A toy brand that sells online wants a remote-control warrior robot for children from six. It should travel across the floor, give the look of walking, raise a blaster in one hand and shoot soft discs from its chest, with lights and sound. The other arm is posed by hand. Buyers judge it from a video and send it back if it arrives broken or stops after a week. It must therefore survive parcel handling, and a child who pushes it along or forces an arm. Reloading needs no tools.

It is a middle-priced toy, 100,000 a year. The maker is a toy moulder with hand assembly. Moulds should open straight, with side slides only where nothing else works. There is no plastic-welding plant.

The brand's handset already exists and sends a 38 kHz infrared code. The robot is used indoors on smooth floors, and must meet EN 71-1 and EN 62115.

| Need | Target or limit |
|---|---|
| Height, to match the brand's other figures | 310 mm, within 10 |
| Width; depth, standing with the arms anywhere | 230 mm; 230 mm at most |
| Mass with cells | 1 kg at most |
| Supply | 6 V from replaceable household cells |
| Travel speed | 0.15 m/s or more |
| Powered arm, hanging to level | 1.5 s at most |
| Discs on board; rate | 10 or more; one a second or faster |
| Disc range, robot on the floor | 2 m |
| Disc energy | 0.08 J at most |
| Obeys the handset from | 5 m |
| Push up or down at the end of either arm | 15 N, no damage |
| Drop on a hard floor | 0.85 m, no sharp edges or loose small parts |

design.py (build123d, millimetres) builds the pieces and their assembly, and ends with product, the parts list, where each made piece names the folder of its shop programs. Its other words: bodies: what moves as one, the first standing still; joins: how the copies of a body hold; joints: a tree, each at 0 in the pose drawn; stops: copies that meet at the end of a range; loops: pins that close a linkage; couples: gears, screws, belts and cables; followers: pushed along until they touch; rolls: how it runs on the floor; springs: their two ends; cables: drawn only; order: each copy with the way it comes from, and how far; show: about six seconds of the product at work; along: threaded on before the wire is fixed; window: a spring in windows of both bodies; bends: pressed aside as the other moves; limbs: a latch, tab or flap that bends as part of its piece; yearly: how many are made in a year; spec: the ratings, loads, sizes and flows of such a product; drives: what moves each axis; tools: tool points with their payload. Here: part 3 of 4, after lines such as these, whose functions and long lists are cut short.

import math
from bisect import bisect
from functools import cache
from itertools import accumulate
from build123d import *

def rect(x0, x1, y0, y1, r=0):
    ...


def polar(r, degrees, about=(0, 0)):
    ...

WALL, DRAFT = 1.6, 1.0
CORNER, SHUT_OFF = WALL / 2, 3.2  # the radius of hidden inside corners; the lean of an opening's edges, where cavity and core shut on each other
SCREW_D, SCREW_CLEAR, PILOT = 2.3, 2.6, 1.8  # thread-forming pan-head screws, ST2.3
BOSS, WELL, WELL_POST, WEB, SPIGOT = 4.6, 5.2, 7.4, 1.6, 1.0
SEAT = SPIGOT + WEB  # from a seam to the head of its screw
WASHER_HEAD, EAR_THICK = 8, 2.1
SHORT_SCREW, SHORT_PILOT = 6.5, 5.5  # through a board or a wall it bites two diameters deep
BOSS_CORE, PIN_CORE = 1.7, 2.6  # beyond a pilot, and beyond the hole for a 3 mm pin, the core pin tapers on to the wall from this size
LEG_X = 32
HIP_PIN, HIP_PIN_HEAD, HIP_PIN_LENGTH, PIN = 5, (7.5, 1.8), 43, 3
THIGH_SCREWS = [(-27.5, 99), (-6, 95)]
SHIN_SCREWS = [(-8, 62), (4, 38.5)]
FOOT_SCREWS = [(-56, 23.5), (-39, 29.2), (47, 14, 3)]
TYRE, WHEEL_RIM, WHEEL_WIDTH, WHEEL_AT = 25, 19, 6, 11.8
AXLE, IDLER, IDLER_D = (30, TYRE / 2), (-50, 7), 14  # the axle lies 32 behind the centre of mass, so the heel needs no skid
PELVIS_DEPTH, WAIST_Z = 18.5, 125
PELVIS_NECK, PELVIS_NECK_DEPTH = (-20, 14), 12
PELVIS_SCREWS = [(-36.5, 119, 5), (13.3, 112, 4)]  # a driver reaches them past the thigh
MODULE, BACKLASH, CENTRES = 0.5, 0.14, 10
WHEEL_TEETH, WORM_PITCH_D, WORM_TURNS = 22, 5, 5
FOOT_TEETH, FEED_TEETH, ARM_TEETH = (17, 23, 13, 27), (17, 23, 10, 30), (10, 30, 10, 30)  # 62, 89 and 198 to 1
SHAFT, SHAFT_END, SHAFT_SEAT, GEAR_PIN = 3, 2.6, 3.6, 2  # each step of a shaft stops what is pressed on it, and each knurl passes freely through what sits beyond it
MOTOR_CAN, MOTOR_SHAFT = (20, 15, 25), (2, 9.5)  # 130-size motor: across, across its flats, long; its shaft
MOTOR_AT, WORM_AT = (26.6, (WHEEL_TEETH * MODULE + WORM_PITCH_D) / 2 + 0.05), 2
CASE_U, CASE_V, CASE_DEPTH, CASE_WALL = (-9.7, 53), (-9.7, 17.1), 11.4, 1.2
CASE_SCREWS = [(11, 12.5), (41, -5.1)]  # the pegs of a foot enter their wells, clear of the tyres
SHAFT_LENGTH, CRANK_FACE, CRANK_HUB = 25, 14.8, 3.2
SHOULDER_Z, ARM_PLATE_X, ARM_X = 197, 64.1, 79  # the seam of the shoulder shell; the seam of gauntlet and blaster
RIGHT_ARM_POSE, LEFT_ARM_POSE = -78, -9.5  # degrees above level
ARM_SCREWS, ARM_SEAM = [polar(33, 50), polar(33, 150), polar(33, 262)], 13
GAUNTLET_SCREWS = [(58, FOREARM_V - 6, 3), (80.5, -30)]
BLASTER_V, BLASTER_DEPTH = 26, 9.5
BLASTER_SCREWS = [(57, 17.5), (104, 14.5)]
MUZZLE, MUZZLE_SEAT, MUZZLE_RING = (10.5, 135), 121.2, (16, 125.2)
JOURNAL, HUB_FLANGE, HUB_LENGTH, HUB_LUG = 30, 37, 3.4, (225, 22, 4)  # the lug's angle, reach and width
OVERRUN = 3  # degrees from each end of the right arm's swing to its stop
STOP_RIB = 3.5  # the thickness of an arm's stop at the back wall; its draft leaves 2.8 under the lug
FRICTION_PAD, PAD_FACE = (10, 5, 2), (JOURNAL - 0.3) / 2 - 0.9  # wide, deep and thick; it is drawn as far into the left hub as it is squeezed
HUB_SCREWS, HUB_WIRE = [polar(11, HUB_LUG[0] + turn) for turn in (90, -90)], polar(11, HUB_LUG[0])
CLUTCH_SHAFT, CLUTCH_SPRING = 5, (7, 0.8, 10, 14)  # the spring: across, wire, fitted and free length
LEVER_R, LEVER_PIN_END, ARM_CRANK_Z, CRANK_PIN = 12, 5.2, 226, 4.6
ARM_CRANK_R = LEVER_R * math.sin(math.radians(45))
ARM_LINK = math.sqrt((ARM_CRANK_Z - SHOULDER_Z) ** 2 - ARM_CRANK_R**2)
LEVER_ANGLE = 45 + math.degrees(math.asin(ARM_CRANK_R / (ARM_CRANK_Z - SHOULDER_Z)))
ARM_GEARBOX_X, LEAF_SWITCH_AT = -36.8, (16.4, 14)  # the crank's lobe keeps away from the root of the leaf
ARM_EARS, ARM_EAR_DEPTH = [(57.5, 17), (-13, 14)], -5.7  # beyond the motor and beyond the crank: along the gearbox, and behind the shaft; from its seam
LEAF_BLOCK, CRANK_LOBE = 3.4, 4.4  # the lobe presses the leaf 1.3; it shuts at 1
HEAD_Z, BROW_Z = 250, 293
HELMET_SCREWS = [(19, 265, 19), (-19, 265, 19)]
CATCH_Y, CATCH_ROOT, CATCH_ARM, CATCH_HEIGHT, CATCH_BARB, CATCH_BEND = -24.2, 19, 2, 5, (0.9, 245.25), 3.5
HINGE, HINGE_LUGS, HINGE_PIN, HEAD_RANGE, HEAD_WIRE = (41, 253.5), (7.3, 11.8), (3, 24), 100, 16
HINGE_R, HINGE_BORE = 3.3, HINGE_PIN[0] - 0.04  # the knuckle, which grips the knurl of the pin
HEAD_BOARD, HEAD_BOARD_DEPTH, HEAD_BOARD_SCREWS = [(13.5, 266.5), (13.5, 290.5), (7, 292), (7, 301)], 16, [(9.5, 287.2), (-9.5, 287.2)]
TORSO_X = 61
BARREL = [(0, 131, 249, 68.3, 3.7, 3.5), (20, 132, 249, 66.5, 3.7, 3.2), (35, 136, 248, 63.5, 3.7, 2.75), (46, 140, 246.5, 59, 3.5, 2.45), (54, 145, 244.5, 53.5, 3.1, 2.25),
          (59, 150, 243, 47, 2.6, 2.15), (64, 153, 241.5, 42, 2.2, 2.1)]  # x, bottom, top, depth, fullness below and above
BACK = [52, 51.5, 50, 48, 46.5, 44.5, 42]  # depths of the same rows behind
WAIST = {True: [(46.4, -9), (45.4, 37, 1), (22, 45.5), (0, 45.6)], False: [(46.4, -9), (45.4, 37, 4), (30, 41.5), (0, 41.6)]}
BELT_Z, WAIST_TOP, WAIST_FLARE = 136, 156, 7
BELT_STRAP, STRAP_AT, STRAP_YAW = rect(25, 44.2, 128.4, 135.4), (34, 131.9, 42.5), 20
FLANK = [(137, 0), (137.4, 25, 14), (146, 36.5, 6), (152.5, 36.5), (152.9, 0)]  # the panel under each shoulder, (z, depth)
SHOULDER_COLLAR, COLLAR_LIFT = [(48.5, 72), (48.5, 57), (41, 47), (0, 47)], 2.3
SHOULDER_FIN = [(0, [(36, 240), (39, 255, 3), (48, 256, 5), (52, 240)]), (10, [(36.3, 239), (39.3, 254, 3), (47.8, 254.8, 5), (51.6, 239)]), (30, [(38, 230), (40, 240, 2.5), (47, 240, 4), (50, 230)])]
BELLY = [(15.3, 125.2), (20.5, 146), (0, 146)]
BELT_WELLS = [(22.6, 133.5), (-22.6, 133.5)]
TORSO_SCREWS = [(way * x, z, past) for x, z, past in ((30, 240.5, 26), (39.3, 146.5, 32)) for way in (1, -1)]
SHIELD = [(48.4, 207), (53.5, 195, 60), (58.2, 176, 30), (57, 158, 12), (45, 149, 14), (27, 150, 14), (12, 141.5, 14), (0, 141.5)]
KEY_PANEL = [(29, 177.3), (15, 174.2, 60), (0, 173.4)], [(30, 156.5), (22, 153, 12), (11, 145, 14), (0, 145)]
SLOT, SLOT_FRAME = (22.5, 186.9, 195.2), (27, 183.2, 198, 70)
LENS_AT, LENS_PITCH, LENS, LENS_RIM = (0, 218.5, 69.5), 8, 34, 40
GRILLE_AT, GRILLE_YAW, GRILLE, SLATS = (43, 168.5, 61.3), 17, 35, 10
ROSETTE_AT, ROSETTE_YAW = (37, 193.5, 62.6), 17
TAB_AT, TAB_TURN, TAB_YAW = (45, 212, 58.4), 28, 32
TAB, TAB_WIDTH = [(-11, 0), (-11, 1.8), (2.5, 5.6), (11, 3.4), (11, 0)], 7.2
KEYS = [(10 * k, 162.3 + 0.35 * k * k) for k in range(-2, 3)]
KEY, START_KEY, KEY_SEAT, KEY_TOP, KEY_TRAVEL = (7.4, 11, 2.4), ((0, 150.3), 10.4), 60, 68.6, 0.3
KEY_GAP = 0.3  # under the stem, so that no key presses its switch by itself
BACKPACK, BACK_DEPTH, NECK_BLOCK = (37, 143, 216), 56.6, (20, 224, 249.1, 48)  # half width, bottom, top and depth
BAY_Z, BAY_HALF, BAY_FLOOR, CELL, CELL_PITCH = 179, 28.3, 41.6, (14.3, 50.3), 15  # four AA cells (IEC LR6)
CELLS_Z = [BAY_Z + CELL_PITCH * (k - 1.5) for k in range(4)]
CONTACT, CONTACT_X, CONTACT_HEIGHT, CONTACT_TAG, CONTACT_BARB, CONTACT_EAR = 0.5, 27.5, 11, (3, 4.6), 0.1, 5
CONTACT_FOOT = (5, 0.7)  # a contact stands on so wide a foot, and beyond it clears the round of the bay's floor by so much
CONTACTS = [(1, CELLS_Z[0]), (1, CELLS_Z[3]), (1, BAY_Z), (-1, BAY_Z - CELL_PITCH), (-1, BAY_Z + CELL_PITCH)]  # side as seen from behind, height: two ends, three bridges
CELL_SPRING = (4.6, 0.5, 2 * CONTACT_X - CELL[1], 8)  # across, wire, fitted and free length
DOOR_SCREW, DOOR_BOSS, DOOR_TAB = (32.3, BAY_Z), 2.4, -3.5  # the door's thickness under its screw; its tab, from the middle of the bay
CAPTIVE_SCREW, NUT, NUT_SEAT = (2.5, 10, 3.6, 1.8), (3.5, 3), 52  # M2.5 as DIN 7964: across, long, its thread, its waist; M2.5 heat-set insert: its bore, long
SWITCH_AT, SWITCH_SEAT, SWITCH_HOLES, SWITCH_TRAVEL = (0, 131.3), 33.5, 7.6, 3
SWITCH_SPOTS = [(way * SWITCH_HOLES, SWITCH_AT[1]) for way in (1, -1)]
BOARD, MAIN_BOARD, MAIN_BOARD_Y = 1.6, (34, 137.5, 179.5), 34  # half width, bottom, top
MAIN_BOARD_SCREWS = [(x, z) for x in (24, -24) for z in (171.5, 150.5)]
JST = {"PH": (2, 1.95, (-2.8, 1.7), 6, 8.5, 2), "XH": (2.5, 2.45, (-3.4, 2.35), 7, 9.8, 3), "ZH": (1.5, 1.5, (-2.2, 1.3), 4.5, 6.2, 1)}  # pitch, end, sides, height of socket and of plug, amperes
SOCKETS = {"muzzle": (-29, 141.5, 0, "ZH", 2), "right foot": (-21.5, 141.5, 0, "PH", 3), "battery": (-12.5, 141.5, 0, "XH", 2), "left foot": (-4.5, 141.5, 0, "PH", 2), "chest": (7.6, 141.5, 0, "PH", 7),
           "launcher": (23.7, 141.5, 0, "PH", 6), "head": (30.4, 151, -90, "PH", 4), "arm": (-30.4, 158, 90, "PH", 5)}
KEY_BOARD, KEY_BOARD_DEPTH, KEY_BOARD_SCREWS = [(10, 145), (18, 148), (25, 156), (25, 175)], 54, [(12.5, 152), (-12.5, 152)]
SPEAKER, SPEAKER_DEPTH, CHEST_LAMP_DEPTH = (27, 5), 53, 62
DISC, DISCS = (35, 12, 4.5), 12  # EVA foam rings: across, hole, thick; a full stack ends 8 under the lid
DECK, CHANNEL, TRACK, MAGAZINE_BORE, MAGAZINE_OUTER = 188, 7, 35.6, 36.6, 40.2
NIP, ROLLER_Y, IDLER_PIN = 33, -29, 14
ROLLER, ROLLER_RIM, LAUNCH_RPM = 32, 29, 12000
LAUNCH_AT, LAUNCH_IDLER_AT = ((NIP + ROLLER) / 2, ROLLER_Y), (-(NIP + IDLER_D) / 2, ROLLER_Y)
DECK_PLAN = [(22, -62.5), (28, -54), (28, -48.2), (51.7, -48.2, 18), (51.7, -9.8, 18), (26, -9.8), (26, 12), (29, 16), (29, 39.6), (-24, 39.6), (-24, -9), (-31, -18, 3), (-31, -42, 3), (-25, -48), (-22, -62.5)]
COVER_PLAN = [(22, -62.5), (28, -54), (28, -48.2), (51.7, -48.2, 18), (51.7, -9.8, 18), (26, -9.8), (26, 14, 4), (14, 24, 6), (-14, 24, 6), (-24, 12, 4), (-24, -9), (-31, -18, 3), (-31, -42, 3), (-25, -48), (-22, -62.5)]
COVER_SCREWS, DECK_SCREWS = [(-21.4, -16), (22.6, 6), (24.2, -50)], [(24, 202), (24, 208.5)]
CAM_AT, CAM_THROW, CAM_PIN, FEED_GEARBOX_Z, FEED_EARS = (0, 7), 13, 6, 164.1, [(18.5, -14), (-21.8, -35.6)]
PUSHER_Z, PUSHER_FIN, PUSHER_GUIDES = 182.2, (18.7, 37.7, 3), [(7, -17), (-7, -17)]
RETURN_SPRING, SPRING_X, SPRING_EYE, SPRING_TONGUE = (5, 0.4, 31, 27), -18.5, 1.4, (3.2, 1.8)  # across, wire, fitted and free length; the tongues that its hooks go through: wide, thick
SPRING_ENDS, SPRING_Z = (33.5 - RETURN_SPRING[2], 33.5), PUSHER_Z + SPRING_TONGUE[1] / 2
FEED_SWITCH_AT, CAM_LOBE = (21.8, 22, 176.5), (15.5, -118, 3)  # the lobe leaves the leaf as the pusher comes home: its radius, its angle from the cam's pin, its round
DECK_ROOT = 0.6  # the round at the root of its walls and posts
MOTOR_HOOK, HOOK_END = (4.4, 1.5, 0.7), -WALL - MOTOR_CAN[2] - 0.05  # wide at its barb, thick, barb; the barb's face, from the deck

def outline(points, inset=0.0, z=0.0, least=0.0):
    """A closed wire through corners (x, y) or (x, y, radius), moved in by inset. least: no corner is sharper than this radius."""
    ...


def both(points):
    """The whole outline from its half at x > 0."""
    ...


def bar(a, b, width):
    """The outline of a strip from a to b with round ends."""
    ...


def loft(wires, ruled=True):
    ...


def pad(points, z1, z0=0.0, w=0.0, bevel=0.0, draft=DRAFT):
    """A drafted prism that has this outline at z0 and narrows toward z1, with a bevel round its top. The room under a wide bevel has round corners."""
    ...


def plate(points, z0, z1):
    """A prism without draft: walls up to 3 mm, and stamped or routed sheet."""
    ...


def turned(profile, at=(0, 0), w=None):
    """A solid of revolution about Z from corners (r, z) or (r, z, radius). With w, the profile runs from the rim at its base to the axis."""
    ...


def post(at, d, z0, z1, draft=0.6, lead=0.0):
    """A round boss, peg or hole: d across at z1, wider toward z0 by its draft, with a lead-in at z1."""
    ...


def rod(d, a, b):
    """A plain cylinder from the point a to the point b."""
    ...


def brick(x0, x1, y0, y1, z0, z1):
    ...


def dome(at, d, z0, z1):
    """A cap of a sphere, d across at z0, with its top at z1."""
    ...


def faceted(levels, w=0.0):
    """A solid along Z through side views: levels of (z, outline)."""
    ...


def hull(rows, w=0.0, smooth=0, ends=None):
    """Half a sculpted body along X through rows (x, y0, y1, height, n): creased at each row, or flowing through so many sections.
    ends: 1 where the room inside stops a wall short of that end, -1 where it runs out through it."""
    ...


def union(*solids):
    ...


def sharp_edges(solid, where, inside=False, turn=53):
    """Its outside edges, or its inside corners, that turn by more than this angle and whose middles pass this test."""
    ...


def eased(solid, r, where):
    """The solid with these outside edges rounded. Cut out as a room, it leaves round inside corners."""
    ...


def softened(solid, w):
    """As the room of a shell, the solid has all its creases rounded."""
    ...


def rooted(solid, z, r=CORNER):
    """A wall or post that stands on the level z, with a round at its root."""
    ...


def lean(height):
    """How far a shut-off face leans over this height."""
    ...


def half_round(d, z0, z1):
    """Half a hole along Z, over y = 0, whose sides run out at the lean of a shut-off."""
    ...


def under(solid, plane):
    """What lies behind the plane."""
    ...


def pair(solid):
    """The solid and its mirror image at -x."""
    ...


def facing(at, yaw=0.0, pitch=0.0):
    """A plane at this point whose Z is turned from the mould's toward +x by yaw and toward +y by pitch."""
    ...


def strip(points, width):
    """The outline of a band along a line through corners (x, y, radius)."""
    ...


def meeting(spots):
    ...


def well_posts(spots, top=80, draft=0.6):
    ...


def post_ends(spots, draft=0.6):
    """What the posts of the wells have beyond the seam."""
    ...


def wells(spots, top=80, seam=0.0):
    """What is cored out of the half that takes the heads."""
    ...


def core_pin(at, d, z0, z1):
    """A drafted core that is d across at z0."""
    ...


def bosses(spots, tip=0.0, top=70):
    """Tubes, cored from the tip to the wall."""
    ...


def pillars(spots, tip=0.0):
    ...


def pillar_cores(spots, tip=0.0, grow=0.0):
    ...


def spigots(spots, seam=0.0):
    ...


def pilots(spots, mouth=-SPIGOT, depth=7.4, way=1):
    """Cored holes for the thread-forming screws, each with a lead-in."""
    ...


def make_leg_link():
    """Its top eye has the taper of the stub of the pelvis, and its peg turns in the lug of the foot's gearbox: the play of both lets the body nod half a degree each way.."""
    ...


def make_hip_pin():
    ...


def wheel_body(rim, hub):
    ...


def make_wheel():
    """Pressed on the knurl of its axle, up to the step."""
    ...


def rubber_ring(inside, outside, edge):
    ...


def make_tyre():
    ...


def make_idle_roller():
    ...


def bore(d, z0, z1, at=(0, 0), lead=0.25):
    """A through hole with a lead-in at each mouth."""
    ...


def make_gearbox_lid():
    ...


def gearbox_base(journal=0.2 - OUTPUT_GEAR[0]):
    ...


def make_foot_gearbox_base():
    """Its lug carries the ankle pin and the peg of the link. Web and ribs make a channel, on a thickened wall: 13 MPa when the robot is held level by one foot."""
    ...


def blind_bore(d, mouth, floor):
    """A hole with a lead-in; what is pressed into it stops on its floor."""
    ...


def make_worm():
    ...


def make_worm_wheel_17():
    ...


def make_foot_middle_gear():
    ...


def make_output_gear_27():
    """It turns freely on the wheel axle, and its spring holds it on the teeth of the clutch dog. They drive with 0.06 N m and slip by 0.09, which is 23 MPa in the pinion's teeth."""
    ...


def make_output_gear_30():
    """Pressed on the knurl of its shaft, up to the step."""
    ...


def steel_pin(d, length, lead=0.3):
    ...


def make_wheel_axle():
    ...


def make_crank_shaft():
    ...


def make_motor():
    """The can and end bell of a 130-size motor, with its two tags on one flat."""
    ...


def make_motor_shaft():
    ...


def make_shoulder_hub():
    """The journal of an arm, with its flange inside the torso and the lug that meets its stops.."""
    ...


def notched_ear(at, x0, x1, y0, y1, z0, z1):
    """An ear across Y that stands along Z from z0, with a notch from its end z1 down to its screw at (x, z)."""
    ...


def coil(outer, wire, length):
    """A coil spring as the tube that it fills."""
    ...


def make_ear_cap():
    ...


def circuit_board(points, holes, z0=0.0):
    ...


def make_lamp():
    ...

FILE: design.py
# ---------------------------------------------------------------- torso


@cache
def barrel(w, front):
    half = [(x, z0, z1, depth if front else back, n0 if front else n0 - 0.1, n1) for (x, z0, z1, depth, n0, n1), back in zip(BARREL, BACK)]
    return hull([*((-r[0], *r[1:]) for r in half[:0:-1]), *half], w, smooth=17)


def grille_plane(lift=0.0):
    return facing(GRILLE_AT, GRILLE_YAW).offset(lift)


def lens_plane(lift=0.0):
    return facing(LENS_AT, 0, LENS_PITCH).offset(lift)


def tab_plane():
    return Plane(Pos(*TAB_AT) * Rot(0, 0, TAB_TURN) * Rot(0, TAB_YAW, 0))


def sunk(points, z1, z0, w, bevel):
    """A pad that starts inside the barrel."""
    return pad(points, z1, z0, bevel=bevel) if not w else pad(points, z1, z0 - 1, w=w, bevel=bevel)


def bay(w):
    """The pocket for the cells; w moves its faces out into the wall."""
    pocket = pad(rect(-BAY_HALF - w, BAY_HALF + w, BAY_Z - 2 * CELL_PITCH - 0.4 - w, BAY_Z + 2 * CELL_PITCH + 0.4 + w, CORNER + 0.4 + w), BAY_FLOOR - w, BACK_DEPTH + 1, draft=0.8)
    return eased(pocket, CORNER + w, lambda at: at.Z < BAY_FLOOR + 1)


@cache
def torso_form(w, front):
    plan = both(WAIST[front][:-1])
    belt = [(WAIST_Z - 2, plan, 0.6)] if w else [(WAIST_Z - 2, plan, 0), (BELT_Z, plan, 0)]
    waist = loft(Plane.XZ * outline(plan, inset + w, -z) for z, plan, inset in (*belt, (BELT_Z + 0.8, plan, 0.9), (WAIST_TOP, plan, -WAIST_FLARE)))
    collar = turned([(0, 72), *((r - w * (r > 0), x + w * (x < 50)) for r, x in SHOULDER_COLLAR)]).rotate(Axis.Y, 90).translate((0, SHOULDER_Z + COLLAR_LIFT, 0))
    sides, room = pad(rect(-TORSO_X, TORSO_X, 100, 270), 90, w=w, draft=0.6), w == WALL
    chest = union(barrel(w, front) & sides, *pair(eased(collar & sides, CORNER, lambda at: at.X > TORSO_X - 2 * w and at.Z > 0))) if room else union(barrel(w, front), *pair(collar)) & sides
    waist &= pad(rect(-70, 70, WAIST_Z, WAIST_TOP - 3), 70, w=w, draft=0.6)
    solids = [chest, eased(waist, CORNER, lambda at: at.Y < WAIST_Z + w + 0.9 and at.Z > 0) if room else waist, *pair(faceted(SHOULDER_FIN, w))]
    if front:
        half, z0, z1, depth = SLOT_FRAME
        solids += [softened(under(pad(both(BELLY[:-1]), 70, w=w, draft=0.6), facing((0, 126, 52 - w), 0, -16)), w), sunk(rect(-half, half, z0, z1), depth, 55, w, 0.8),
                   softened(under(post(LENS_AT[:2], LENS_RIM - 2 * w, 45 - w, 76), lens_plane(-w * 1.6)), w), *pair(under(post(GRILLE_AT[:2], GRILLE - 2.4 - 2 * w, 28 - w, 70), grille_plane(-w)))]
        return union(*solids)
    (half, z0, z1), (neck, z2, z3, depth) = BACKPACK, NECK_BLOCK
    block = pad(rect(-neck, neck, z2, z3, 3.2 if room else 2), depth, w=w, draft=0.6)
    back = union(*solids, sunk(rect(-half, half, z0, z1, 4), BACK_DEPTH, 20, w, 1.5), eased(block, CORNER, lambda at: at.Z > depth - 2 * w) if room else block) - bay(w)
    if room:
        return eased(back, CORNER, lambda at: at.Z > BACK_DEPTH - w - 0.1)
    return back if w else back.solid().fillet(CORNER, sharp_edges(back, lambda at: abs(at.X) < half and WAIST_TOP < at.Y < z1 and at.Z > BAY_FLOOR + 2, inside=True))


def torso_mouths(front):
    """The halves of the shoulder bearings, of the magazine's mouth and of the socket for the pelvis."""
    reach, notch = abs(PELVIS_NECK[not front]) + 0.15, 0.2 - CATCH_Y
    socket, catch = PELVIS_NECK_DEPTH + 0.1 + lean(reach + 1), 3.2 + lean(notch + 1)
    mouths = [*pair(rod(JOURNAL + 0.3, (55, SHOULDER_Z, 0), (65, SHOULDER_Z, 0))), Plane.XZ * half_round(MAGAZINE_OUTER + 0.3, -252, -240), pad(rect(-socket, socket, 120, 129), reach, -1, draft=SHUT_OFF)]
    return [*mouths, pad(rect(-catch, catch, 240, 253), notch, -1, draft=SHUT_OFF)] if front else mouths


def chest_relief():
    beads = [(both(SHIELD[:-1]), 3.2, 1.4), (both(KEY_PANEL[0][:-1]), 1.9, 0.8), (both(KEY_PANEL[1][:-1]), 1.9, 0.8)]
    return [barrel(-high, True) & pad(strip(line, width + 0.5), 75, 25, draft=0.55) for line, width, high in beads]


def belt_straps():
    x, z, depth = STRAP_AT
    strap = pad(BELT_STRAP, 50, 35)
    for way in (-1, 0, 1):
        strap = under(strap, facing((x, z + way * 1.6, depth), STRAP_YAW, way * 30))
    return pair(strap)


def flanks(front):
    skin = loft(Plane.XZ * outline(both(WAIST[front][:-1]), inset, -z) for z, inset in ((BELT_Z + 0.8, -0.1), (WAIST_TOP, -WAIST_FLARE - 1)))
    return pair(skin & (Plane.YZ * plate(FLANK, 40, 70)))


def rosette():
    boss = turned([(0, -1.2), (6.9, -1.2), (5, 1.2), (4, 1.2), (3.3, 0.3), (2.5, 0.3), (1.6, 1.5), (0, 1.5)])
    ticks = [loft(outline(rect(5, reach, -half, half), 0, z) for z, half, reach in ((-1.2, 1.6, 9), (0.7, 0.4, 7.4))).rotate(Axis.Z, 90 * k) for k in range(4)]
    return facing(ROSETTE_AT, ROSETTE_YAW) * union(boss, *ticks)


def key_outline(at, grow=0.0):
    wide, high, r = KEY
    return rect(at[0] - wide / 2 - grow, at[0] + wide / 2 + grow, at[1] - high / 2 - grow, at[1] + high / 2 + grow, r + grow)


def key_holes():
    return [*(pad(key_outline(at, 0.25), 72, KEY_SEAT - 1, draft=0.6) for at in KEYS), post(START_KEY[0], START_KEY[1] + 0.2, KEY_SEAT - 5, 72)]


def grille_holes():
    return pair(post(GRILLE_AT[:2], SPEAKER[0] - 2.4, SPEAKER_DEPTH - 1, 72))


def tab_holes():
    return pair(post(TAB_AT[:2], 3.4, 70, 45))


def make_torso_front():
    half, z0, z1 = SLOT
    tab = [(*polar(math.hypot(a, b), TAB_TURN + math.degrees(math.atan2(b, a)), TAB_AT), 0.5) for a, b, _ in rect(-9.2, 9.2, -3.5, 3.5)]
    speaker = (-GRILLE_AT[0], GRILLE_AT[1])
    inside = [*bosses(TORSO_SCREWS), *well_posts(BELT_WELLS), *bosses(KEY_BOARD_SCREWS, KEY_BOARD_DEPTH), post(LENS_AT[:2], 7.6, 75, CHEST_LAMP_DEPTH + 1),
              pad(rect(-25.4, 25.4, 155.2, 170.8, 3), KEY_SEAT, 72), post(START_KEY[0], START_KEY[1] + 3, 72, KEY_SEAT), post(speaker, SPEAKER[0] + 3.4, 70, SPEAKER_DEPTH - 3),
              *pair(pad(rect(17.2, 18.8, 179.5, DECK - WALL), 55, 72))]
    with BuildPart() as torso:
        add(torso_form(0, True))
        add([*chest_relief(), *belt_straps(), *flanks(True), *pair(rosette()), *pair(under(pad(tab, 72, 42), tab_plane()))])
        add([post(at, 9.6, 35, 49.6, lead=0.6) for at in BELT_WELLS])
        add(under(pad([(12.3, 129), (16.8, 143), (-16.8, 143), (-12.3, 129)], 70, 48), facing((0, 126, 52.8), 0, -16)))
        add(torso_form(WALL, True).cut(*inside), mode=Mode.SUBTRACT)
        add(spigots(TORSO_SCREWS))
        add([*torso_mouths(True), *pilots(TORSO_SCREWS), *pilots(KEY_BOARD_SCREWS, KEY_BOARD_DEPTH, SHORT_PILOT), *wells(BELT_WELLS)], mode=Mode.SUBTRACT)
        add([pad(rect(-half, half, z0, z1), 60, 72), *key_holes(), rod(5.1, (*LENS_AT[:2], 55), (*LENS_AT[:2], 75)), *tab_holes()], mode=Mode.SUBTRACT)
        add(post(LENS_AT[:2], LENS + 0.5, 80, 55) - under(brick(-30, 30, 190, 250, 50, 90), lens_plane(-1)), mode=Mode.SUBTRACT)
        add([post(speaker, SPEAKER[0] + 0.1, 40, SPEAKER_DEPTH), *grille_holes()], mode=Mode.SUBTRACT)
    return torso.part


def knuckle_half(depth):
    """Half the width of the knuckle and its ramp at this depth; at its front it fills the room between the lugs of the head."""
    return HINGE_LUGS[0] - 0.1 + lean(HINGE[0] - HINGE_R - depth)


def hinge_knuckle():
    """It stands on a ramp that rises toward it, so that the core can form its front."""
    (y, z), top = HINGE, NECK_BLOCK[2]
    side = [(18, top - 1.4), (18, top), (y - HINGE_R + 0.1, top + 0.5), *((y + way * HINGE_R, z + HINGE_R + 0.1, HINGE_R - 0.1) for way in (-1, 1)), (y + HINGE_R + 0.7, top - 1.4)]
    return Plane.YZ * plate([(b, a, *r) for a, b, *r in side], -10, 10) & pad(rect(-knuckle_half(17), knuckle_half(17), 240, 262), 50, 17, draft=SHUT_OFF)


def door_slot():
    return pad(rect(-BAY_HALF - 3.6, 1.2 - BAY_HALF, BAY_Z + DOOR_TAB - 3.6, BAY_Z + DOOR_TAB + 3.6), BACK_DEPTH - WALL, 38, draft=SHUT_OFF)


def lead_slot():
    """The way from the neck block up to the head; the head's plug passes it."""
    end, mouth = 35.5, NECK_BLOCK[3] + 1
    return loft(outline(rect(-HEAD_WIRE - 2.4 - side, -HEAD_WIRE + 2.4 + more, 246.6 - more, 252), 0, depth) for depth, side, more in ((end, 0, 0), (mouth, 0.2, lean(mouth - end))))


def contact_seats():
    """The slot for each contact's tag, and a flat in the round of the floor for its foot."""
    slot = lambda side, z, inward, half, z0, z1: brick(*sorted((side * (CONTACT_X - inward), side * (CONTACT_X + CONTACT))), z - half, z + half, z0, z1)
    return [solid for at in CONTACTS for solid in (slot(*at, 0, CONTACT_TAG[0] / 2 - 0.05, 38, 43), slot(*at, 0.4, CONTACT_FOOT[0] / 2 + 0.9, BAY_FLOOR, 43))]


def pole_guards():
    """A rib beside each plus contact keeps the flat end of a reversed cell off it, so that no cell can be charged by the others and the supply can never be backwards."""
    rib = lambda side, z: rect(*sorted((side * (CONTACT_X - 0.65), side * (BAY_HALF + 0.8))), z - CELL[0] / 2 + 0.3, z - CONTACT_EAR - 0.3)
    return [pad(rib(side, CELLS_Z[k]), BAY_FLOOR + CONTACT_HEIGHT, BAY_FLOOR - 0.5, draft=0.6) for side, k in ((-1, 0), (1, 1), (-1, 2), (1, 3))]


def arm_drive_spots():
    """The two screws of the arm's gearbox as seen from behind, each with the depth of its boss's tip."""
    return [((-ARM_GEARBOX_X - ARM_EAR_DEPTH, ARM_CRANK_Z - u), v - 0.05) for u, v in ARM_EARS]


def pad_seat():
    """A notch in the left shoulder's bearing."""
    wide, deep, _ = FRICTION_PAD
    half = wide / 2 + 0.05 + lean(PAD_FACE + deep - 10)
    return pad(rect(-TORSO_X - 1.4, 2.8 - TORSO_X, SHOULDER_Z - half, SHOULDER_Z + half), PAD_FACE + deep, 10, draft=SHUT_OFF)

def nut_pocket():
    """The door's nut is a knurled brass insert, set hot from inside: its knurl takes the screwdriver's push, and the floor the screw's pull."""
    r, mouth = NUT[0] / 2, NUT_SEAT - NUT[1]
    return turned([(0, mouth - 0.1), (r + 0.35, mouth - 0.1), (r, mouth + 0.25), (r, NUT_SEAT), (0, NUT_SEAT)], DOOR_SCREW)


def make_torso_rear():
    """Seen from behind: its x is the robot's right."""
    (low, low_tip), (high, high_tip) = arm_drive_spots()
    shelf, (_, reach, width), x = [(-x, z) for x, z in (*MAIN_BOARD_SCREWS, *DECK_SCREWS)], HUB_LUG, -ARM_GEARBOX_X
    stop = lambda swing: polar(reach, swing)[1] + polar(width / 2, swing)[0]
    # The lug of a hub meets these ribs; on the right only when the arm is forced past its clutch.
    ribs = [pad(rect(*sorted((side * 57.2, side * TORSO_X)), *sorted(SHOULDER_Z + way * (stop(swing) + up) for up in (-0.3, STOP_RIB - 0.3))), 9, 50, draft=0.55) for side, swing in ((-1, 45), (1, 45 + OVERRUN)) for way in (1, -1)]
    cradle = pad(rect(x - CASE_DEPTH - 2, x + CASE_DEPTH + 2, 218.5, 220.4), CASE_V[1] - 3, 55, draft=0.55) - pad(rect(x - CASE_DEPTH - 0.2, x + CASE_DEPTH + 0.2, 215, 225), CASE_V[1] + 0.05, 10)
    fin = pad(rect(high[0] - 0.8, high[0] + 0.8, high[1] + 1.8, 256), high_tip + 0.5, 35, draft=0.55)  # it hangs the upper boss of the arm's gearbox from the roof
    inside = [*pillars(BELT_WELLS), *well_posts(TORSO_SCREWS), *bosses(shelf, MAIN_BOARD_Y), *bosses(SWITCH_SPOTS, SWITCH_SEAT + 0.5), *ribs,
              *pillars([low], low_tip), post(high, BOSS, 40, high_tip, 0.55), fin, cradle, *pair(pad(rect(7, 15, DECK - WALL - 1.7, DECK - WALL - 0.05), MAIN_BOARD_Y + 1, BAY_FLOOR - 1)),
              pad(rect(BAY_HALF, BACKPACK[0] + 2, DOOR_SCREW[1] - 4.4, DOOR_SCREW[1] + 4.4), NUT_SEAT - NUT[1], BACK_DEPTH)]
    with BuildPart() as torso:
        add([torso_form(0, False), *flanks(False), *post_ends(TORSO_SCREWS)])
        add(torso_form(WALL, False).cut(*inside), mode=Mode.SUBTRACT)
        add([*spigots(BELT_WELLS), hinge_knuckle(), *pole_guards(), *(pad(rect(-16, 16, z - 0.6, z + 0.6), BAY_FLOOR + 4, BAY_FLOOR - 0.5) for z in (BAY_Z - CELL_PITCH, BAY_Z, BAY_Z + CELL_PITCH))])
        add([*torso_mouths(False), *wells(TORSO_SCREWS), *pilots(BELT_WELLS), *pilots(shelf, MAIN_BOARD_Y, 6.4), *pilots([low], low_tip, 6.8), *pilots([high], high_tip, 6.8), core_pin(high, BOSS_CORE, high_tip, 27),
             *pilots(SWITCH_SPOTS, SWITCH_SEAT + 0.5, 6.5), *pillar_cores(BELT_WELLS), *pillar_cores([low], low_tip)], mode=Mode.SUBTRACT)
        add([pad_seat(), nut_pocket(), post(DOOR_SCREW, CAPTIVE_SCREW[0] + 0.3, BACK_DEPTH + 1, NUT_SEAT - 1)], mode=Mode.SUBTRACT)
        add(contact_seats(), mode=Mode.SUBTRACT)
        add([door_slot(), lead_slot(), brick(-2 - SWITCH_TRAVEL / 2, 2 + SWITCH_TRAVEL / 2, SWITCH_AT[1] - 1.9, SWITCH_AT[1] + 1.9, 37, 45),
             rod(HINGE_BORE, (-10, HINGE[1], HINGE[0]), (10, HINGE[1], HINGE[0]))], mode=Mode.SUBTRACT)
    return torso.part


def make_battery_door():
    """A tab goes under one side of the bay, a captive screw holds the other: its thread is run once through the tight hole, in which its waist then turns and slides.."""
    half = 2 * CELL_PITCH + 2.6
    with BuildPart() as door:
        with BuildSketch():
            with Locations((1.2, 0)):
                RectangleRounded(2 * BAY_HALF + 2, 2 * half, 2)
            with Locations((DOOR_SCREW[0] - 2, 0)):
                SlotCenterToCenter(4, 7)
        extrude(amount=WALL)
        add([pad(rect(-22, 24, z - 0.6, z + 0.6), WALL + 0.8, WALL) for z in range(-26, -8, 4)])
        add([turned([(5, WALL), (7, WALL), (6.6, WALL + 0.8), (5.4, WALL + 0.8)], (x, 18)) for x in (-13, 15)])
        add([pad(rect(-BAY_HALF + 0.3, -BAY_HALF + 1.9, DOOR_TAB - 2.4, DOOR_TAB + 2.4), -3, 0), brick(-BAY_HALF - 1.6, -BAY_HALF + 1, DOOR_TAB - 2.3, DOOR_TAB + 2.3, -3, -WALL - 0.1)])
        add(post((DOOR_SCREW[0], 0), 6, WALL, DOOR_BOSS))
        add(bore(CAPTIVE_SCREW[0] - 0.4, 0, DOOR_BOSS, (DOOR_SCREW[0], 0)), mode=Mode.SUBTRACT)
    return door.part


def make_door_screw():
    d, length, thread, waist = CAPTIVE_SCREW
    with BuildPart() as screw:
        add(turned([(0, -length), (d / 2 - 0.3, -length), (d / 2, 0.3 - length), (d / 2, thread - length - 0.3), (waist / 2, thread - length), (waist / 2, 0), (d, 0), (d, 1.2), (0.65 * d, 2.1), (0, 2.1)]))
        add(cross_recess(1.1), mode=Mode.SUBTRACT)
    return screw.part


def make_door_nut():
    """A heat-set insert, drawn at the root of its knurl."""
    across, length = NUT
    with BuildPart() as nut:
        with BuildSketch():
            Circle(across / 2)
            Circle(CAPTIVE_SCREW[0] / 2, mode=Mode.SUBTRACT)
        extrude(amount=-length)
    return nut.part


def contact_outline(span):
    """A battery contact in the flat, with the barbed tag that is pressed through the floor of the bay."""
    half, (tag, long), (foot, lift) = span / 2 + CONTACT_EAR, CONTACT_TAG, CONTACT_FOOT
    return both([(tag / 2 - 0.3, -long, 0.5), (tag / 2 - 0.1, -1.6), (tag / 2 + CONTACT_BARB, -0.8), (tag / 2 - 0.1, -0.7), (tag / 2, 0), (foot / 2, 0), (foot / 2 + lift, lift), (half, lift, 0.5), (half, CONTACT_HEIGHT, 2)])


def make_bridge_contact():
    with BuildPart() as contact:
        add(plate(contact_outline(CELL_PITCH), 0, CONTACT))
    return contact.part


def make_end_contact():
    with BuildPart() as contact:
        add(plate(contact_outline(0), 0, CONTACT))
    return contact.part


def make_cell_spring():
    return coil(*CELL_SPRING[:3])


def make_cell():
    r = CELL[0] / 2
    with BuildPart() as cell:
        add(turned([(0, 0), (r - 0.4, 0), (r, 0.5), (r, 48.6), (r - 0.4, 49.1), (2.55, 49.1), (2.55, CELL[1]), (0, CELL[1])]))
    return cell.part


def make_power_switch():
    """A slide switch with a mounting strap on z = 0 and three tags behind."""
    with BuildPart() as switch:
        add([brick(-9.8, 9.8, -2.8, 2.8, 0, 0.5), brick(-5.2, 5.2, -2.8, 2.8, -5, 0), *(brick(x - 0.7, x + 0.7, -0.2, 0.2, -7.5, -5) for x in (-3, 0, 3))])
        add([brick(-3 - SWITCH_TRAVEL / 2, 3 + SWITCH_TRAVEL / 2, -1.9, 1.9, -3, -0.5), brick(-3.2, 3.2, -1.6, 1.6, -1, 1), *(rod(2.5, (x, 0, -1), (x, 0, 1)) for x in (SWITCH_HOLES, -SWITCH_HOLES))], mode=Mode.SUBTRACT)
    return switch.part


def make_power_slider():
    with BuildPart() as slider:
        add([brick(-3, 3, -1.85, 1.85, -2.95, -0.55), brick(-1.5, 1.5, -1.5, 1.5, -1, 10)])
    return slider.part


def main_board_outline():
    half, z0, z1 = MAIN_BOARD
    return both([(half - 3, z0), (half, z0 + 3), (half, z1)])


def make_main_board():
    return circuit_board(main_board_outline(), MAIN_BOARD_SCREWS)


def header(series, ways):
    """The socket of a JST connector, with the slot that keys its plug."""
    pitch, end, (y0, y1), high, _, _ = JST[series]
    half = pitch * (ways - 1) / 2
    with BuildPart() as socket:
        add(brick(-half - end, half + end, y0, y1, 0, high))
        add([brick(0.5 - half - end, half + end - 0.5, y0 + 0.5, y1 - 0.5, 1.8, high + 1), brick(0.3 - half, half - 0.3, y1 - 0.7, y1 + 1, 1.8, high + 1)], mode=Mode.SUBTRACT)
    return socket.part


def housing(series, ways):
    """The plug of a JST connector; it grips between the ends of its socket."""
    pitch, end, (y0, y1), _, top, _ = JST[series]
    half, grip = pitch * (ways - 1) / 2, 0.04
    with BuildPart() as plug:
        add([brick(0.5 - half - end - grip, half + end - 0.5 + grip, y0 + 0.5, y1 - 0.5, 1.8, top), brick(0.35 - half, half - 0.35, y1 - 0.7, y1, 2.5, top),
             brick(0.05 - half - end, half + end - 0.05, y0 + 0.5, y1 - 0.5, top - 1, top)])
    return plug.part


def make_key_board():
    return circuit_board(both(KEY_BOARD), KEY_BOARD_SCREWS)


def make_tact_switch():
    with BuildPart() as switch:
        add(brick(-3, 3, -3, 3, 0, 3.5))
        add([rod(3.6, (0, 0, 2), (0, 0, 4)), rod(4.6, (0, 0, 2.3 - KEY_TRAVEL), (0, 0, 2.8))], mode=Mode.SUBTRACT)
    return switch.part


def make_tact_plunger():
    with BuildPart() as plunger:
        add([rod(3.5, (0, 0, 2.3), (0, 0, 5)), rod(4.5, (0, 0, 2.3), (0, 0, 2.8))])
    return plunger.part


def key_cap(points, ears, top):
    """A hollow key; its ears lie behind the chest and its stem stands over the switch."""
    with BuildPart() as key:
        add([pad(points, top, bevel=0.8, draft=0.6), plate(ears, 0, 1)])
        add(pad(points, top, w=1.1, bevel=0.8, draft=0.6) - post((0, 0), 2.4, top, KEY_GAP), mode=Mode.SUBTRACT)
    return key.part


def make_program_key():
    return key_cap(key_outline((0, 0)), rect(-KEY[0] / 2 - 0.3, KEY[0] / 2 + 0.3, -KEY[1] / 2 - 1, KEY[1] / 2 + 1, 1.5), KEY_TOP - KEY_SEAT + 1)


def make_start_key():
    r = START_KEY[1] / 2
    return key_cap(rect(-r, r, -r, r, r - 0.05), rect(-r - 1.1, r + 1.1, 0.6, 3.2, 1), KEY_TOP - KEY_SEAT - 0.6)


def make_speaker():
    d, deep = SPEAKER
    with BuildPart() as speaker:
        add(turned([(0, -deep), (7, -deep), (7, -3), (d / 2, -2), (d / 2, 0), (d / 2 - 1.5, 0), (5, -1.2), (0, -0.6)]))
    return speaker.part


def make_chest_lens():
    with BuildPart() as lens:
        add([rod(LENS, (0, 0, 0), (0, 0, 1)), dome((0, 0), LENS - 0.6, 1, 5.8)])
        add([rod(LENS - 3.6, (0, 0, -1), (0, 0, 0.4)), dome((0, 0), LENS - 3.6, 0.4, 4.3)], mode=Mode.SUBTRACT)
    return lens.part


def make_grille():
    r, pitch = GRILLE / 2, (GRILLE - 7) / SLATS
    with BuildPart() as grille:
        add(turned([(r - 3.2, 0), (r, 0), (r - 0.1, 2, 1), (r - 2.4, 2, 0.6), (r - 3.2, 1.1)]))
        slats = (dome((0, 0), GRILLE - 5, 1.2, 4.2) + rod(GRILLE - 5, (0, 0, 0), (0, 0, 1.2))) - dome((0, 0), GRILLE - 9, -0.01, 2.2)
        add([slats & brick(x - 0.75, x + 0.75, -r, r, -1, 6) for x in ((k - (SLATS - 1) / 2) * pitch for k in range(SLATS))])
    return grille.part


def tab_form(w):
    side = [(x, z or -3) for x, z in TAB]
    return Plane.XZ * loft(outline(side, w, y) for y in (-5, 5)) & pad(rect(TAB[0][0] + 0.1, TAB[-1][0] - 0.1, -TAB_WIDTH / 2, TAB_WIDTH / 2, 0.6), 9, w=w, draft=2)


def make_chest_tab():
    with BuildPart() as tab:
        add(tab_form(0))
        add(tab_form(1.2), mode=Mode.SUBTRACT)
        add(post((0, 0), 1.7, 4, -1, lead=0.3))
    return tab.part


# ---------------------------------------------------------------- disc launcher; deck and magazine have z = 0 on the deck


def motor_socket(grow, z0, z1, draft):
    """The outline of the motor's can, with straight chords for its flats."""
    wide, flats, _ = MOTOR_CAN
    slope = math.tan(math.radians(draft)) * abs(z1 - z0)
    face = lambda g, z: (Face(Wire.make_circle(wide / 2 + g)) & Face(outline(rect(-20, 20, -flats / 2 - g, flats / 2 + g)))).faces()[0].outer_wire().translate((*LAUNCH_AT, z))
    return loft([face(grow, z0), face(grow + slope, z1)])


def hook_taper(x0):
    """A hook and its window narrow together toward the barb, beyond this distance from the motor's axis."""
    half = MOTOR_HOOK[0] / 2 + lean(1 - HOOK_END)
    return pad(rect(x0 - lean(1 - HOOK_END), 20, -half, half), HOOK_END - 3, 1, draft=SHUT_OFF)


def motor_hooks():
    """They snap under the end bell of the launch motor, at its round sides, and hold it up against the deck."""
    r, end, (_, thick, barb) = MOTOR_CAN[0] / 2, HOOK_END, MOTOR_HOOK
    side = [(r, -1), (r, end), (r - barb, end), (r - barb, end - 0.5), (r + 0.5, end - 2.6), (r + thick + 0.05, end - 2.6), (r + thick + 0.35, -WALL, CORNER), (r + thick + 2, -WALL), (r + thick + 2, -1)]
    hook = Plane.XZ * plate(side, -10, 10) & hook_taper(r - 2.5)
    return [solid.translate((*LAUNCH_AT, 0)) for solid in pair(hook)]


def hook_windows():
    """Through these the cavity reaches the barbs of the motor's hooks."""
    r = MOTOR_CAN[0] / 2
    return [solid.translate((*LAUNCH_AT, 0)) for solid in pair(pad(rect(0, r + 0.35, -10, 10), HOOK_END, 1, draft=0.55) & hook_taper(r - 2.5))]


def spring_window(z):
    """Through it the cavity reaches the tongue for the return spring."""
    half = SPRING_TONGUE[0] / 2 + 0.5
    return pad(rect(SPRING_X - half, SPRING_X + half, SPRING_ENDS[1] - 2, SPRING_ENDS[1] + 3.4), z, 1, draft=SHUT_OFF)


def make_deck():
    r, under_side, stroke = TRACK / 2, -WALL, 2 * CAM_THROW
    front, back, fin = PUSHER_FIN
    curb = [(r - 1, -1), (r + 3, -1), (r + 3, 0), (r + 2, 0, DECK_ROOT), (r + 1.8, CHANNEL), (r + 0.7, CHANNEL), (r + 0.15, CHANNEL - 2), (r, 0, r - DISC[0] / 2), (r - 1, 0)]  # its inner round ends at a disc's edge
    track = union(turned(curb) & brick(0, 30, 0, 30, -2, 10), Plane.XZ * plate(curb, 0, 20)) & pad(rect(fin / 2 + 0.5, 30, -17.5, 30), 10, -1)
    mouth = pad(strip([(r + 1.9, -40.5), (r + 3.1, -62)], 1.5), CHANNEL)
    inner = ROLLER / 2 + 1
    guard = turned([(inner, 0), (inner + 1.5, 0), (inner + 1.3, CHANNEL - 0.2), (inner + 0.2, CHANNEL - 0.2)], LAUNCH_AT) & pad(rect(LAUNCH_AT[0], 60, -60, 0), 10, -0.5)  # it keeps wires off the roller
    (x, low), (_, high) = DECK_SCREWS
    ear = notched_ear((x, low - DECK), x - 4.5, x + 4.5, MAIN_BOARD_Y - EAR_THICK - 0.1, MAIN_BOARD_Y + 0.1, 0, high - DECK + 3)
    feed_face, guide_face = FEED_GEARBOX_Z + 2 - DECK, PUSHER_Z - 0.2 - DECK
    (*switch, switch_z), (wide, thick), eye, tongue = FEED_SWITCH_AT, SPRING_TONGUE, (SPRING_X, SPRING_ENDS[1] + SPRING_EYE / 2), PUSHER_Z - DECK
    switch_face = switch_z + LEAF_BLOCK - DECK
    above = [*pair(mouth), guard, ear, *(post(at, BOSS, 0, CHANNEL) for at in COVER_SCREWS)]
    below = [*(post(at, BOSS, under_side, feed_face) for at in FEED_EARS), *(post(at, BOSS, under_side, guide_face) for at in PUSHER_GUIDES), post(LAUNCH_IDLER_AT, 5.6, under_side, -5.5, 2 * DRAFT),
             post(switch, BOSS + 0.6, under_side, switch_face), pad(rect(switch[0] + 3.55, switch[0] + 5, switch[1] - 3.5, switch[1] + 3.5), switch_face - 2, under_side, draft=0.55)]  # the home switch lies against the rib
    with BuildPart() as deck:
        add(plate(DECK_PLAN, under_side, 0))
        add([*pair(track), post(LAUNCH_IDLER_AT, 5, 0, 0.4)])
        add([rooted(solid, 0, DECK_ROOT) & plate(DECK_PLAN, 0, 40) for solid in above])
        add([rooted(solid, under_side, DECK_ROOT) for solid in below])
        add(pad(rect(switch[0] + 2, switch[0] + 4, switch[1] - 1.5, switch[1] + 1.5), switch_face + 0.2, under_side, draft=0.55))
        add([pad(rect(SPRING_X - wide / 2 - 0.2, SPRING_X + wide / 2 + 0.2, eye[1] + 2, eye[1] + 4.8), tongue, under_side), plate(rect(SPRING_X - wide / 2, SPRING_X + wide / 2, eye[1] - 2, eye[1] + 4, 1), tongue, tongue + thick)])
        add([spring_window(tongue + thick), rod(SPRING_EYE, (*eye, tongue - 1), (*eye, -3)), *pilots([switch], switch_face, 6.6)], mode=Mode.SUBTRACT)
        add(rooted(motor_socket(1.6, under_side, -13, -0.6), under_side, DECK_ROOT))
        add([motor_socket(-0.05, under_side, under_side - 2.8, 0), motor_socket(0.03, under_side - 2.8, -14, 0.6), rod(6.2, (*LAUNCH_AT, -3), (*LAUNCH_AT, 1))], mode=Mode.SUBTRACT)
        add(motor_hooks())
        add(hook_windows(), mode=Mode.SUBTRACT)
        add([*pilots(COVER_SCREWS, CHANNEL, 7, -1), *pilots(FEED_EARS, feed_face, 6.8), *pilots(PUSHER_GUIDES, guide_face, 7), bore(PIN - 0.04, -5.5, 0.4, LAUNCH_IDLER_AT)], mode=Mode.SUBTRACT)
        add(brick(-fin / 2 - 0.2, fin / 2 + 0.2, front - stroke - 0.4, back + 0.4, -3, 1), mode=Mode.SUBTRACT)
    return deck.part


def make_magazine():
    """The cover of the channel, with the tube that holds the stack."""
    top, r = HEAD_Z - DECK, MAGAZINE_BORE / 2
    with BuildPart() as magazine:
        add(plate(COVER_PLAN, CHANNEL, CHANNEL + WALL))
        add(rooted(post((0, 0), MAGAZINE_OUTER, CHANNEL + WALL, top, 0.55), CHANNEL + WALL))
        add(turned([(0, 0), (r, 0), (r, CHANNEL + WALL), (r + 0.5, top - 0.5), (r + 0.9, top), (r + 0.9, top + 1), (0, top + 1)]), mode=Mode.SUBTRACT)
        add([bore(d, CHANNEL, CHANNEL + WALL, at) for at, d in (*((at, SCREW_CLEAR) for at in COVER_SCREWS), (LAUNCH_AT, 6), (LAUNCH_IDLER_AT, PIN + 0.1))], mode=Mode.SUBTRACT)
    return magazine.part


def make_pusher():
    """Its fin stands through the slit of the deck; the cam's pin drives its rib forward and the spring draws it back."""
    (front, back, fin), stroke, top = PUSHER_FIN, 2 * CAM_THROW, DECK - PUSHER_Z
    face, (x, y) = CAM_AT[1] + CAM_THROW - CAM_PIN / 2, PUSHER_GUIDES[0]
    plan = [(12.5, y - 5.5, 3), (12.5, 5), (14.5, 8), (14.5, face), (3, face + 2), (3, back), (-3, back), (-3, face + 2), (-14.5, face), (-14.5, 8), (-12.5, 5), (-12.5, y - 5.5, 3)]
    eye, (wide, thick) = (SPRING_X, SPRING_ENDS[0] - SPRING_EYE / 2), SPRING_TONGUE
    left, right = SPRING_X - wide / 2, SPRING_X + wide / 2
    tongue = [(-12, eye[1] - 7), (left, eye[1] - 5.5, 2), (left, eye[1] + 2, 1), (right, eye[1] + 2, 1), (right, eye[1] - 3, 1), (-12, eye[1] - 3)]
    with BuildPart() as pusher:
        add(plate(plan, 0, 1.8))
        add([pad(rect(-fin / 2 - 0.1, fin / 2 + 0.1, front - 0.1, back + 0.05), top + DISC[2] - 0.8, 1, draft=0.55), *pair(pad(rect(10.6, 12, y - 2, 3), top - WALL - 0.15, 1))])
        add(brick(-14.5, 14.5, face - 1.8, face, CRANK_FACE + FEED_GEARBOX_Z + 0.3 - PUSHER_Z, 0))
        add(plate(tongue, 0, thick))
        add(rod(SPRING_EYE, (*eye, -1), (*eye, 3)), mode=Mode.SUBTRACT)
        add([plate(bar((way * x, y - 0.3), (way * x, y + stroke + 0.3), BOSS + 0.5), -1, 3) for way in (1, -1)], mode=Mode.SUBTRACT)
    return pusher.part


def make_feed_cam():
    """One turn is one shot; its lobe works the home switch."""
    r, angle, lobe = CAM_LOBE
    with BuildPart() as cam:
        with BuildSketch(Plane.XY.offset(0.6)):
            Circle(CAM_THROW + CAM_PIN / 2 + 0.2)
            with Locations(polar(r, angle)):
                Circle(lobe)
        extrude(amount=2)
        add([post((0, 0), 6.4, 1, 2.6 - CRANK_HUB), post((CAM_THROW, 0), CAM_PIN - 0.06, 2.6, 5.6)])
        add([bore(SHAFT_END - 0.08, 2.6 - CRANK_HUB, 2.6), post((CAM_THROW, 0), 2.8, -1, 4.2)], mode=Mode.SUBTRACT)
    return cam.part


def make_feed_gearbox_base():
    """Two flat ears hang it under the deck."""
    ears = [(CAM_AT[1] - y, CAM_AT[0] - x) for x, y in FEED_EARS]
    with BuildPart() as base:
        add(gearbox_base())
        add([plate(rect(u - 3.8, u + 3.8, *sorted((v + math.copysign(3.8, v), CASE_V[v > 0] - math.copysign(0.6, v)))), -2, 0) for u, v in ears])
        add([bore(SCREW_CLEAR, -2, 0, at) for at in ears], mode=Mode.SUBTRACT)
    return base.part


def make_launch_wheel():
    """Pressed on the knurl of the motor's shaft until that meets the floor of its hub, which sets it in the middle of the channel."""
    floor = MOTOR_SHAFT[1] - WALL - CHANNEL / 2
    with BuildPart() as wheel:
        add([wheel_body(ROLLER_RIM, 2.4), post((0, 0), 4.4, WHEEL_WIDTH / 2, floor + 1.2, lead=0.4)])
        add(blind_bore(MOTOR_SHAFT[0] - 0.03, -WHEEL_WIDTH / 2, floor), mode=Mode.SUBTRACT)
    return wheel.part


def make_launch_tyre():
    return rubber_ring(ROLLER_RIM + 0.06, ROLLER, 0.4)  # glued on, or it would lift at this speed


def make_idler_pin():
    return steel_pin(PIN, IDLER_PIN)


def make_return_spring():
    """Long and soft, so that its hooks last: 0.4 N with the pusher home, 2 N at the end of its stroke."""
    return coil(*RETURN_SPRING[:3])


def make_disc():
    with BuildPart() as disc:
        with BuildSketch():
            Circle(DISC[0] / 2)
            Circle(DISC[1] / 2, mode=Mode.SUBTRACT)
        extrude(amount=DISC[2])
    return disc.part


# ---------------------------------------------------------------- screws


def cross_recess(floor):
    return [brick(-1.1, 1.1, -0.25, 0.25, floor, 3), brick(-0.25, 0.25, -1.1, 1.1, floor, 3)]


def tapping_screw(length, head=1.9 * SCREW_D):
    r, washer = SCREW_D / 2, [(head / 2, 0), (head / 2, 0.6), (2.2, 0.6)] if head > 5 else [(head / 2, 0)]
    with BuildPart() as screw:
        add(turned([(0, -length), (0.23, -length), (r, 0.8 * SCREW_D - length), (r, 0), *washer, (2.185, 1.1), (1.45, 1.91), (0, 1.91)]))
        add(cross_recess(1), mode=Mode.SUBTRACT)
    return screw.part


# ---------------------------------------------------------------- where things stand

SIDES = {"left": 1, "right": -1}
FLIP = Rot(180, 0, 0)
FRONT, REAR = Plane.XZ.location, Rot(0, 0, 180) * Plane.XZ.location
LEG = {side: Plane.YZ.offset(way * LEG_X).location for side, way in SIDES.items()}
POSE = {"left": LEFT_ARM_POSE, "right": RIGHT_ARM_POSE}
SIDEWAYS = lambda x, z=SHOULDER_Z: Plane((x, 0, z), x_dir=(0, -1, 0), z_dir=(-1, 0, 0)).location
SHOULDER = {side: SIDEWAYS(way * ARM_PLATE_X) * Rot(0, 0, POSE[side]) for side, way in SIDES.items()}
HAND = {side: SIDEWAYS(way * ARM_X) * Rot(0, 0, POSE[side]) for side, way in SIDES.items()}
HUB = {side: SHOULDER[side] * Pos(0, 0, way * WALL) * Rot(0, 0, HUB_LUG[0]) * (FLIP if way > 0 else Pos()) for side, way in SIDES.items()}
LEVER = HUB["right"] * Pos(0, 0, -HUB_LENGTH - 2)
HEAD_BOARD_AT, KEY_BOARD_AT = FRONT * Pos(0, 0, HEAD_BOARD_DEPTH - BOARD), FRONT * Pos(0, 0, KEY_BOARD_DEPTH - BOARD)
MAIN_BOARD_AT, DOOR_AT = FRONT * Pos(0, 0, -MAIN_BOARD_Y), REAR * Pos(0, BAY_Z, BACK_DEPTH)
MUZZLE_AT = HAND["right"] * Pos(MUZZLE_SEAT, BLASTER_V, 0) * Rot(0, 90, 0)
KEY_SPOTS = [*KEYS, START_KEY[0]]
SOCKET_AT = {name: MAIN_BOARD_AT * Pos(x, z, BOARD) * Rot(0, 0, turn) for name, (x, z, turn, *_) in SOCKETS.items()}

GEARBOX = {"left foot": Plane((LEG_X, *AXLE), x_dir=(0, -1, 0), z_dir=(-1, 0, 0)).location, "right foot": Plane((-LEG_X, *AXLE), x_dir=(0, -1, 0), z_dir=(-1, 0, 0)).location,
           "arm": Plane((ARM_GEARBOX_X, 0, ARM_CRANK_Z), x_dir=(0, 0, -1), z_dir=(1, 0, 0)).location, "feed": Plane((*CAM_AT, FEED_GEARBOX_Z), x_dir=(0, -1, 0), z_dir=(0, 0, -1)).location}
TEETH = {"left foot": FOOT_TEETH, "right foot": FOOT_TEETH, "arm": ARM_TEETH, "feed": FEED_TEETH}
MOTOR = {name: at * Plane((*MOTOR_AT, 0), x_dir=(0, 0, 1), z_dir=(-1, 0, 0)).location for name, at in GEARBOX.items()} | {"launch": Pos(*LAUNCH_AT, DECK - WALL)}
LEAF_SWITCH = {"arm": GEARBOX["arm"] * Pos(*LEAF_SWITCH_AT, -CASE_DEPTH - LEAF_BLOCK), "feed": Pos(*FEED_SWITCH_AT)}


def train(name):
    """Where the middle gear, the worm wheel and the worm of a gearbox stand, turned so that their teeth mesh."""
    z1, z2, z3, _ = TEETH[name]
    middle = 180 + 180 / z3
    step = 360 / WHEEL_TEETH
    meshing = [180 + (180 + 360 * k - middle * z2) / z1 for k in range(z1)]
    wheel = min(meshing, key=lambda angle: abs((angle - 90) % step - step / 8))  # a tooth stands deep in the worm
    gap = 2 * CENTRES - WHEEL_TEETH * MODULE / 2 * math.radians((wheel - 90) % step - step / 2)
    worm = 270 - 360 * (MOTOR_AT[0] - WORM_AT - gap) / (math.pi * MODULE)
    return GEARBOX[name] * Pos(CENTRES, 0) * Rot(0, 0, middle), GEARBOX[name] * Pos(2 * CENTRES, 0) * Rot(0, 0, wheel), MOTOR[name] * Pos(0, 0, WORM_AT) * Rot(0, 0, worm)


# The four-bar that lifts the right arm, in (forward, up) from the shoulder axis.
LEVER_PIN, CRANK_CENTRE = polar(LEVER_R, LEVER_ANGLE + RIGHT_ARM_POSE), (0, ARM_CRANK_Z - SHOULDER_Z)
SPAN, bearing = math.dist(LEVER_PIN, CRANK_CENTRE), lambda a, b: math.degrees(math.atan2(b[1] - a[1], b[0] - a[0]))
CRANK_ANGLE = bearing(CRANK_CENTRE, LEVER_PIN) + math.degrees(math.acos((SPAN**2 + ARM_CRANK_R**2 - ARM_LINK**2) / (2 * SPAN * ARM_CRANK_R)))
CRANK_PIN_AT = polar(ARM_CRANK_R, CRANK_ANGLE, CRANK_CENTRE)
CRANK_AT = SIDEWAYS(ARM_GEARBOX_X - CRANK_FACE + 2.6, ARM_CRANK_Z) * Rot(0, 0, CRANK_ANGLE)
ARM_LINK_X = -ARM_PLATE_X + WALL + HUB_LENGTH + 4.15
ARM_LINK_AT = SIDEWAYS(ARM_LINK_X + 2) * Pos(*CRANK_PIN_AT) * Rot(0, 0, bearing(CRANK_PIN_AT, LEVER_PIN))


def spot(frame, *local):
    return list((frame * Pos(*local)).position)


def heads(frame, spots, z=SEAT, way=1):
    """Screws whose heads bear at z, or at -z from the other side."""
    return [frame * Pos(*at, way * (z - past)) * (FLIP if way < 0 else Pos()) for at, past in meeting(spots)]


LONG_SCREWS = {**{f"{side} {part}": heads(LEG[side], spots, way=-way) for side, way in SIDES.items() for part, spots in (("thigh", THIGH_SCREWS), ("shin", SHIN_SCREWS), ("foot", FOOT_SCREWS))},
               **{f"{name} gearbox": heads(at, CASE_SCREWS) for name, at in GEARBOX.items()},
               **{f"{side} gauntlet": heads(HAND[side], GAUNTLET_SCREWS, way=way) for side, way in SIDES.items()},
               **{f"{side} shoulder": heads(SHOULDER[side], ARM_SCREWS, SEAT - ARM_SEAM, way) for side, way in SIDES.items()},
               "pelvis": heads(Plane.YZ.location, PELVIS_SCREWS), "blaster": heads(HAND["right"], BLASTER_SCREWS, way=-1), "helmet": heads(REAR, HELMET_SCREWS),
               "belt": heads(FRONT, BELT_WELLS), "back": heads(REAR, TORSO_SCREWS), "magazine": heads(Pos(), COVER_SCREWS, DECK + CHANNEL + WALL),
               "feed drive": heads(Pos(), FEED_EARS, -FEED_GEARBOX_Z, -1), **{f"{name} switch": heads(at, [(0, 0)], 0, -1) for name, at in LEAF_SWITCH.items()},
               "deck": heads(FRONT, DECK_SCREWS, EAR_THICK - 0.03 - MAIN_BOARD_Y), "arm drive": [heads(FRONT, [(ARM_GEARBOX_X + ARM_EAR_DEPTH, ARM_CRANK_Z - u)], EAR_THICK - 0.05 - v)[0] for u, v in ARM_EARS]}
SHORT_SCREWS = {**{f"{side} hub": heads(SHOULDER[side], HUB_SCREWS, 0, -way) for side, way in SIDES.items()},
                "head board": heads(HEAD_BOARD_AT, HEAD_BOARD_SCREWS, 0, -1), "key board": heads(KEY_BOARD_AT, KEY_BOARD_SCREWS, 0, -1), "main board": heads(MAIN_BOARD_AT, MAIN_BOARD_SCREWS, BOARD),
                "switch": heads(REAR, SWITCH_SPOTS, -SWITCH_SEAT, -1)}
WASHER_SCREWS = {"clutch": heads(SHOULDER["right"], [(0, 0)], CLUTCH_SPRING[2]), "link": heads(LEVER, [polar(LEVER_R, LEVER_ANGLE - HUB_LUG[0])], LEVER_PIN_END, -1),
                 "pusher": heads(Pos(), PUSHER_GUIDES, 0.2 - PUSHER_Z, -1)}


def every(sets):
    return [at for spots in sets.values() for at in spots]


def screws(*wanted):
    """The names of the screws at these places."""
    names = []
    for piece, sets in (("Long screw", LONG_SCREWS), ("Short screw", SHORT_SCREWS), ("Washer screw", WASHER_SCREWS)):
        names += [f"{piece}-{k + 1}" for k, place in enumerate(place for place, spots in sets.items() for _ in spots) if place in wanted]
    return names


def contact_at(side, z):
    return REAR * Plane((side * CONTACT_X, z, BAY_FLOOR), x_dir=(0, side, 0), z_dir=(side, 0, 0)).location


# The cells lie head to tail; the lowest has its minus end on the robot's right.
CELL_AT = [REAR * Plane(((-1) ** k * (CELL[1] - CONTACT_X), z, BAY_FLOOR + CELL[0] / 2), z_dir=(-(-1) ** k, 0, 0)).location for k, z in enumerate(CELLS_Z)]

if __name__ == "__main__":
    lid, motor, shaft, worm, lamp, tyre, wheel, idler = make_gearbox_lid(), make_motor(), make_motor_shaft(), make_worm(), make_lamp(), make_tyre(), make_wheel(), make_idle_roller()

    foot_base, wheel_17, foot_gear, gear_27, gear_30, axle, crank_shaft = make_foot_gearbox_base(), make_worm_wheel_17(), make_foot_middle_gear(), make_output_gear_27(), make_output_gear_30(), make_wheel_axle(), make_crank_shaft()
    gear_pin, pivot_pin, link, hip_pin, hub, ear, grille, tab = steel_pin(GEAR_PIN, 20, 0.2), steel_pin(PIN, 20), make_leg_link(), make_hip_pin(), make_shoulder_hub(), make_ear_cap(), make_grille(), make_chest_tab()
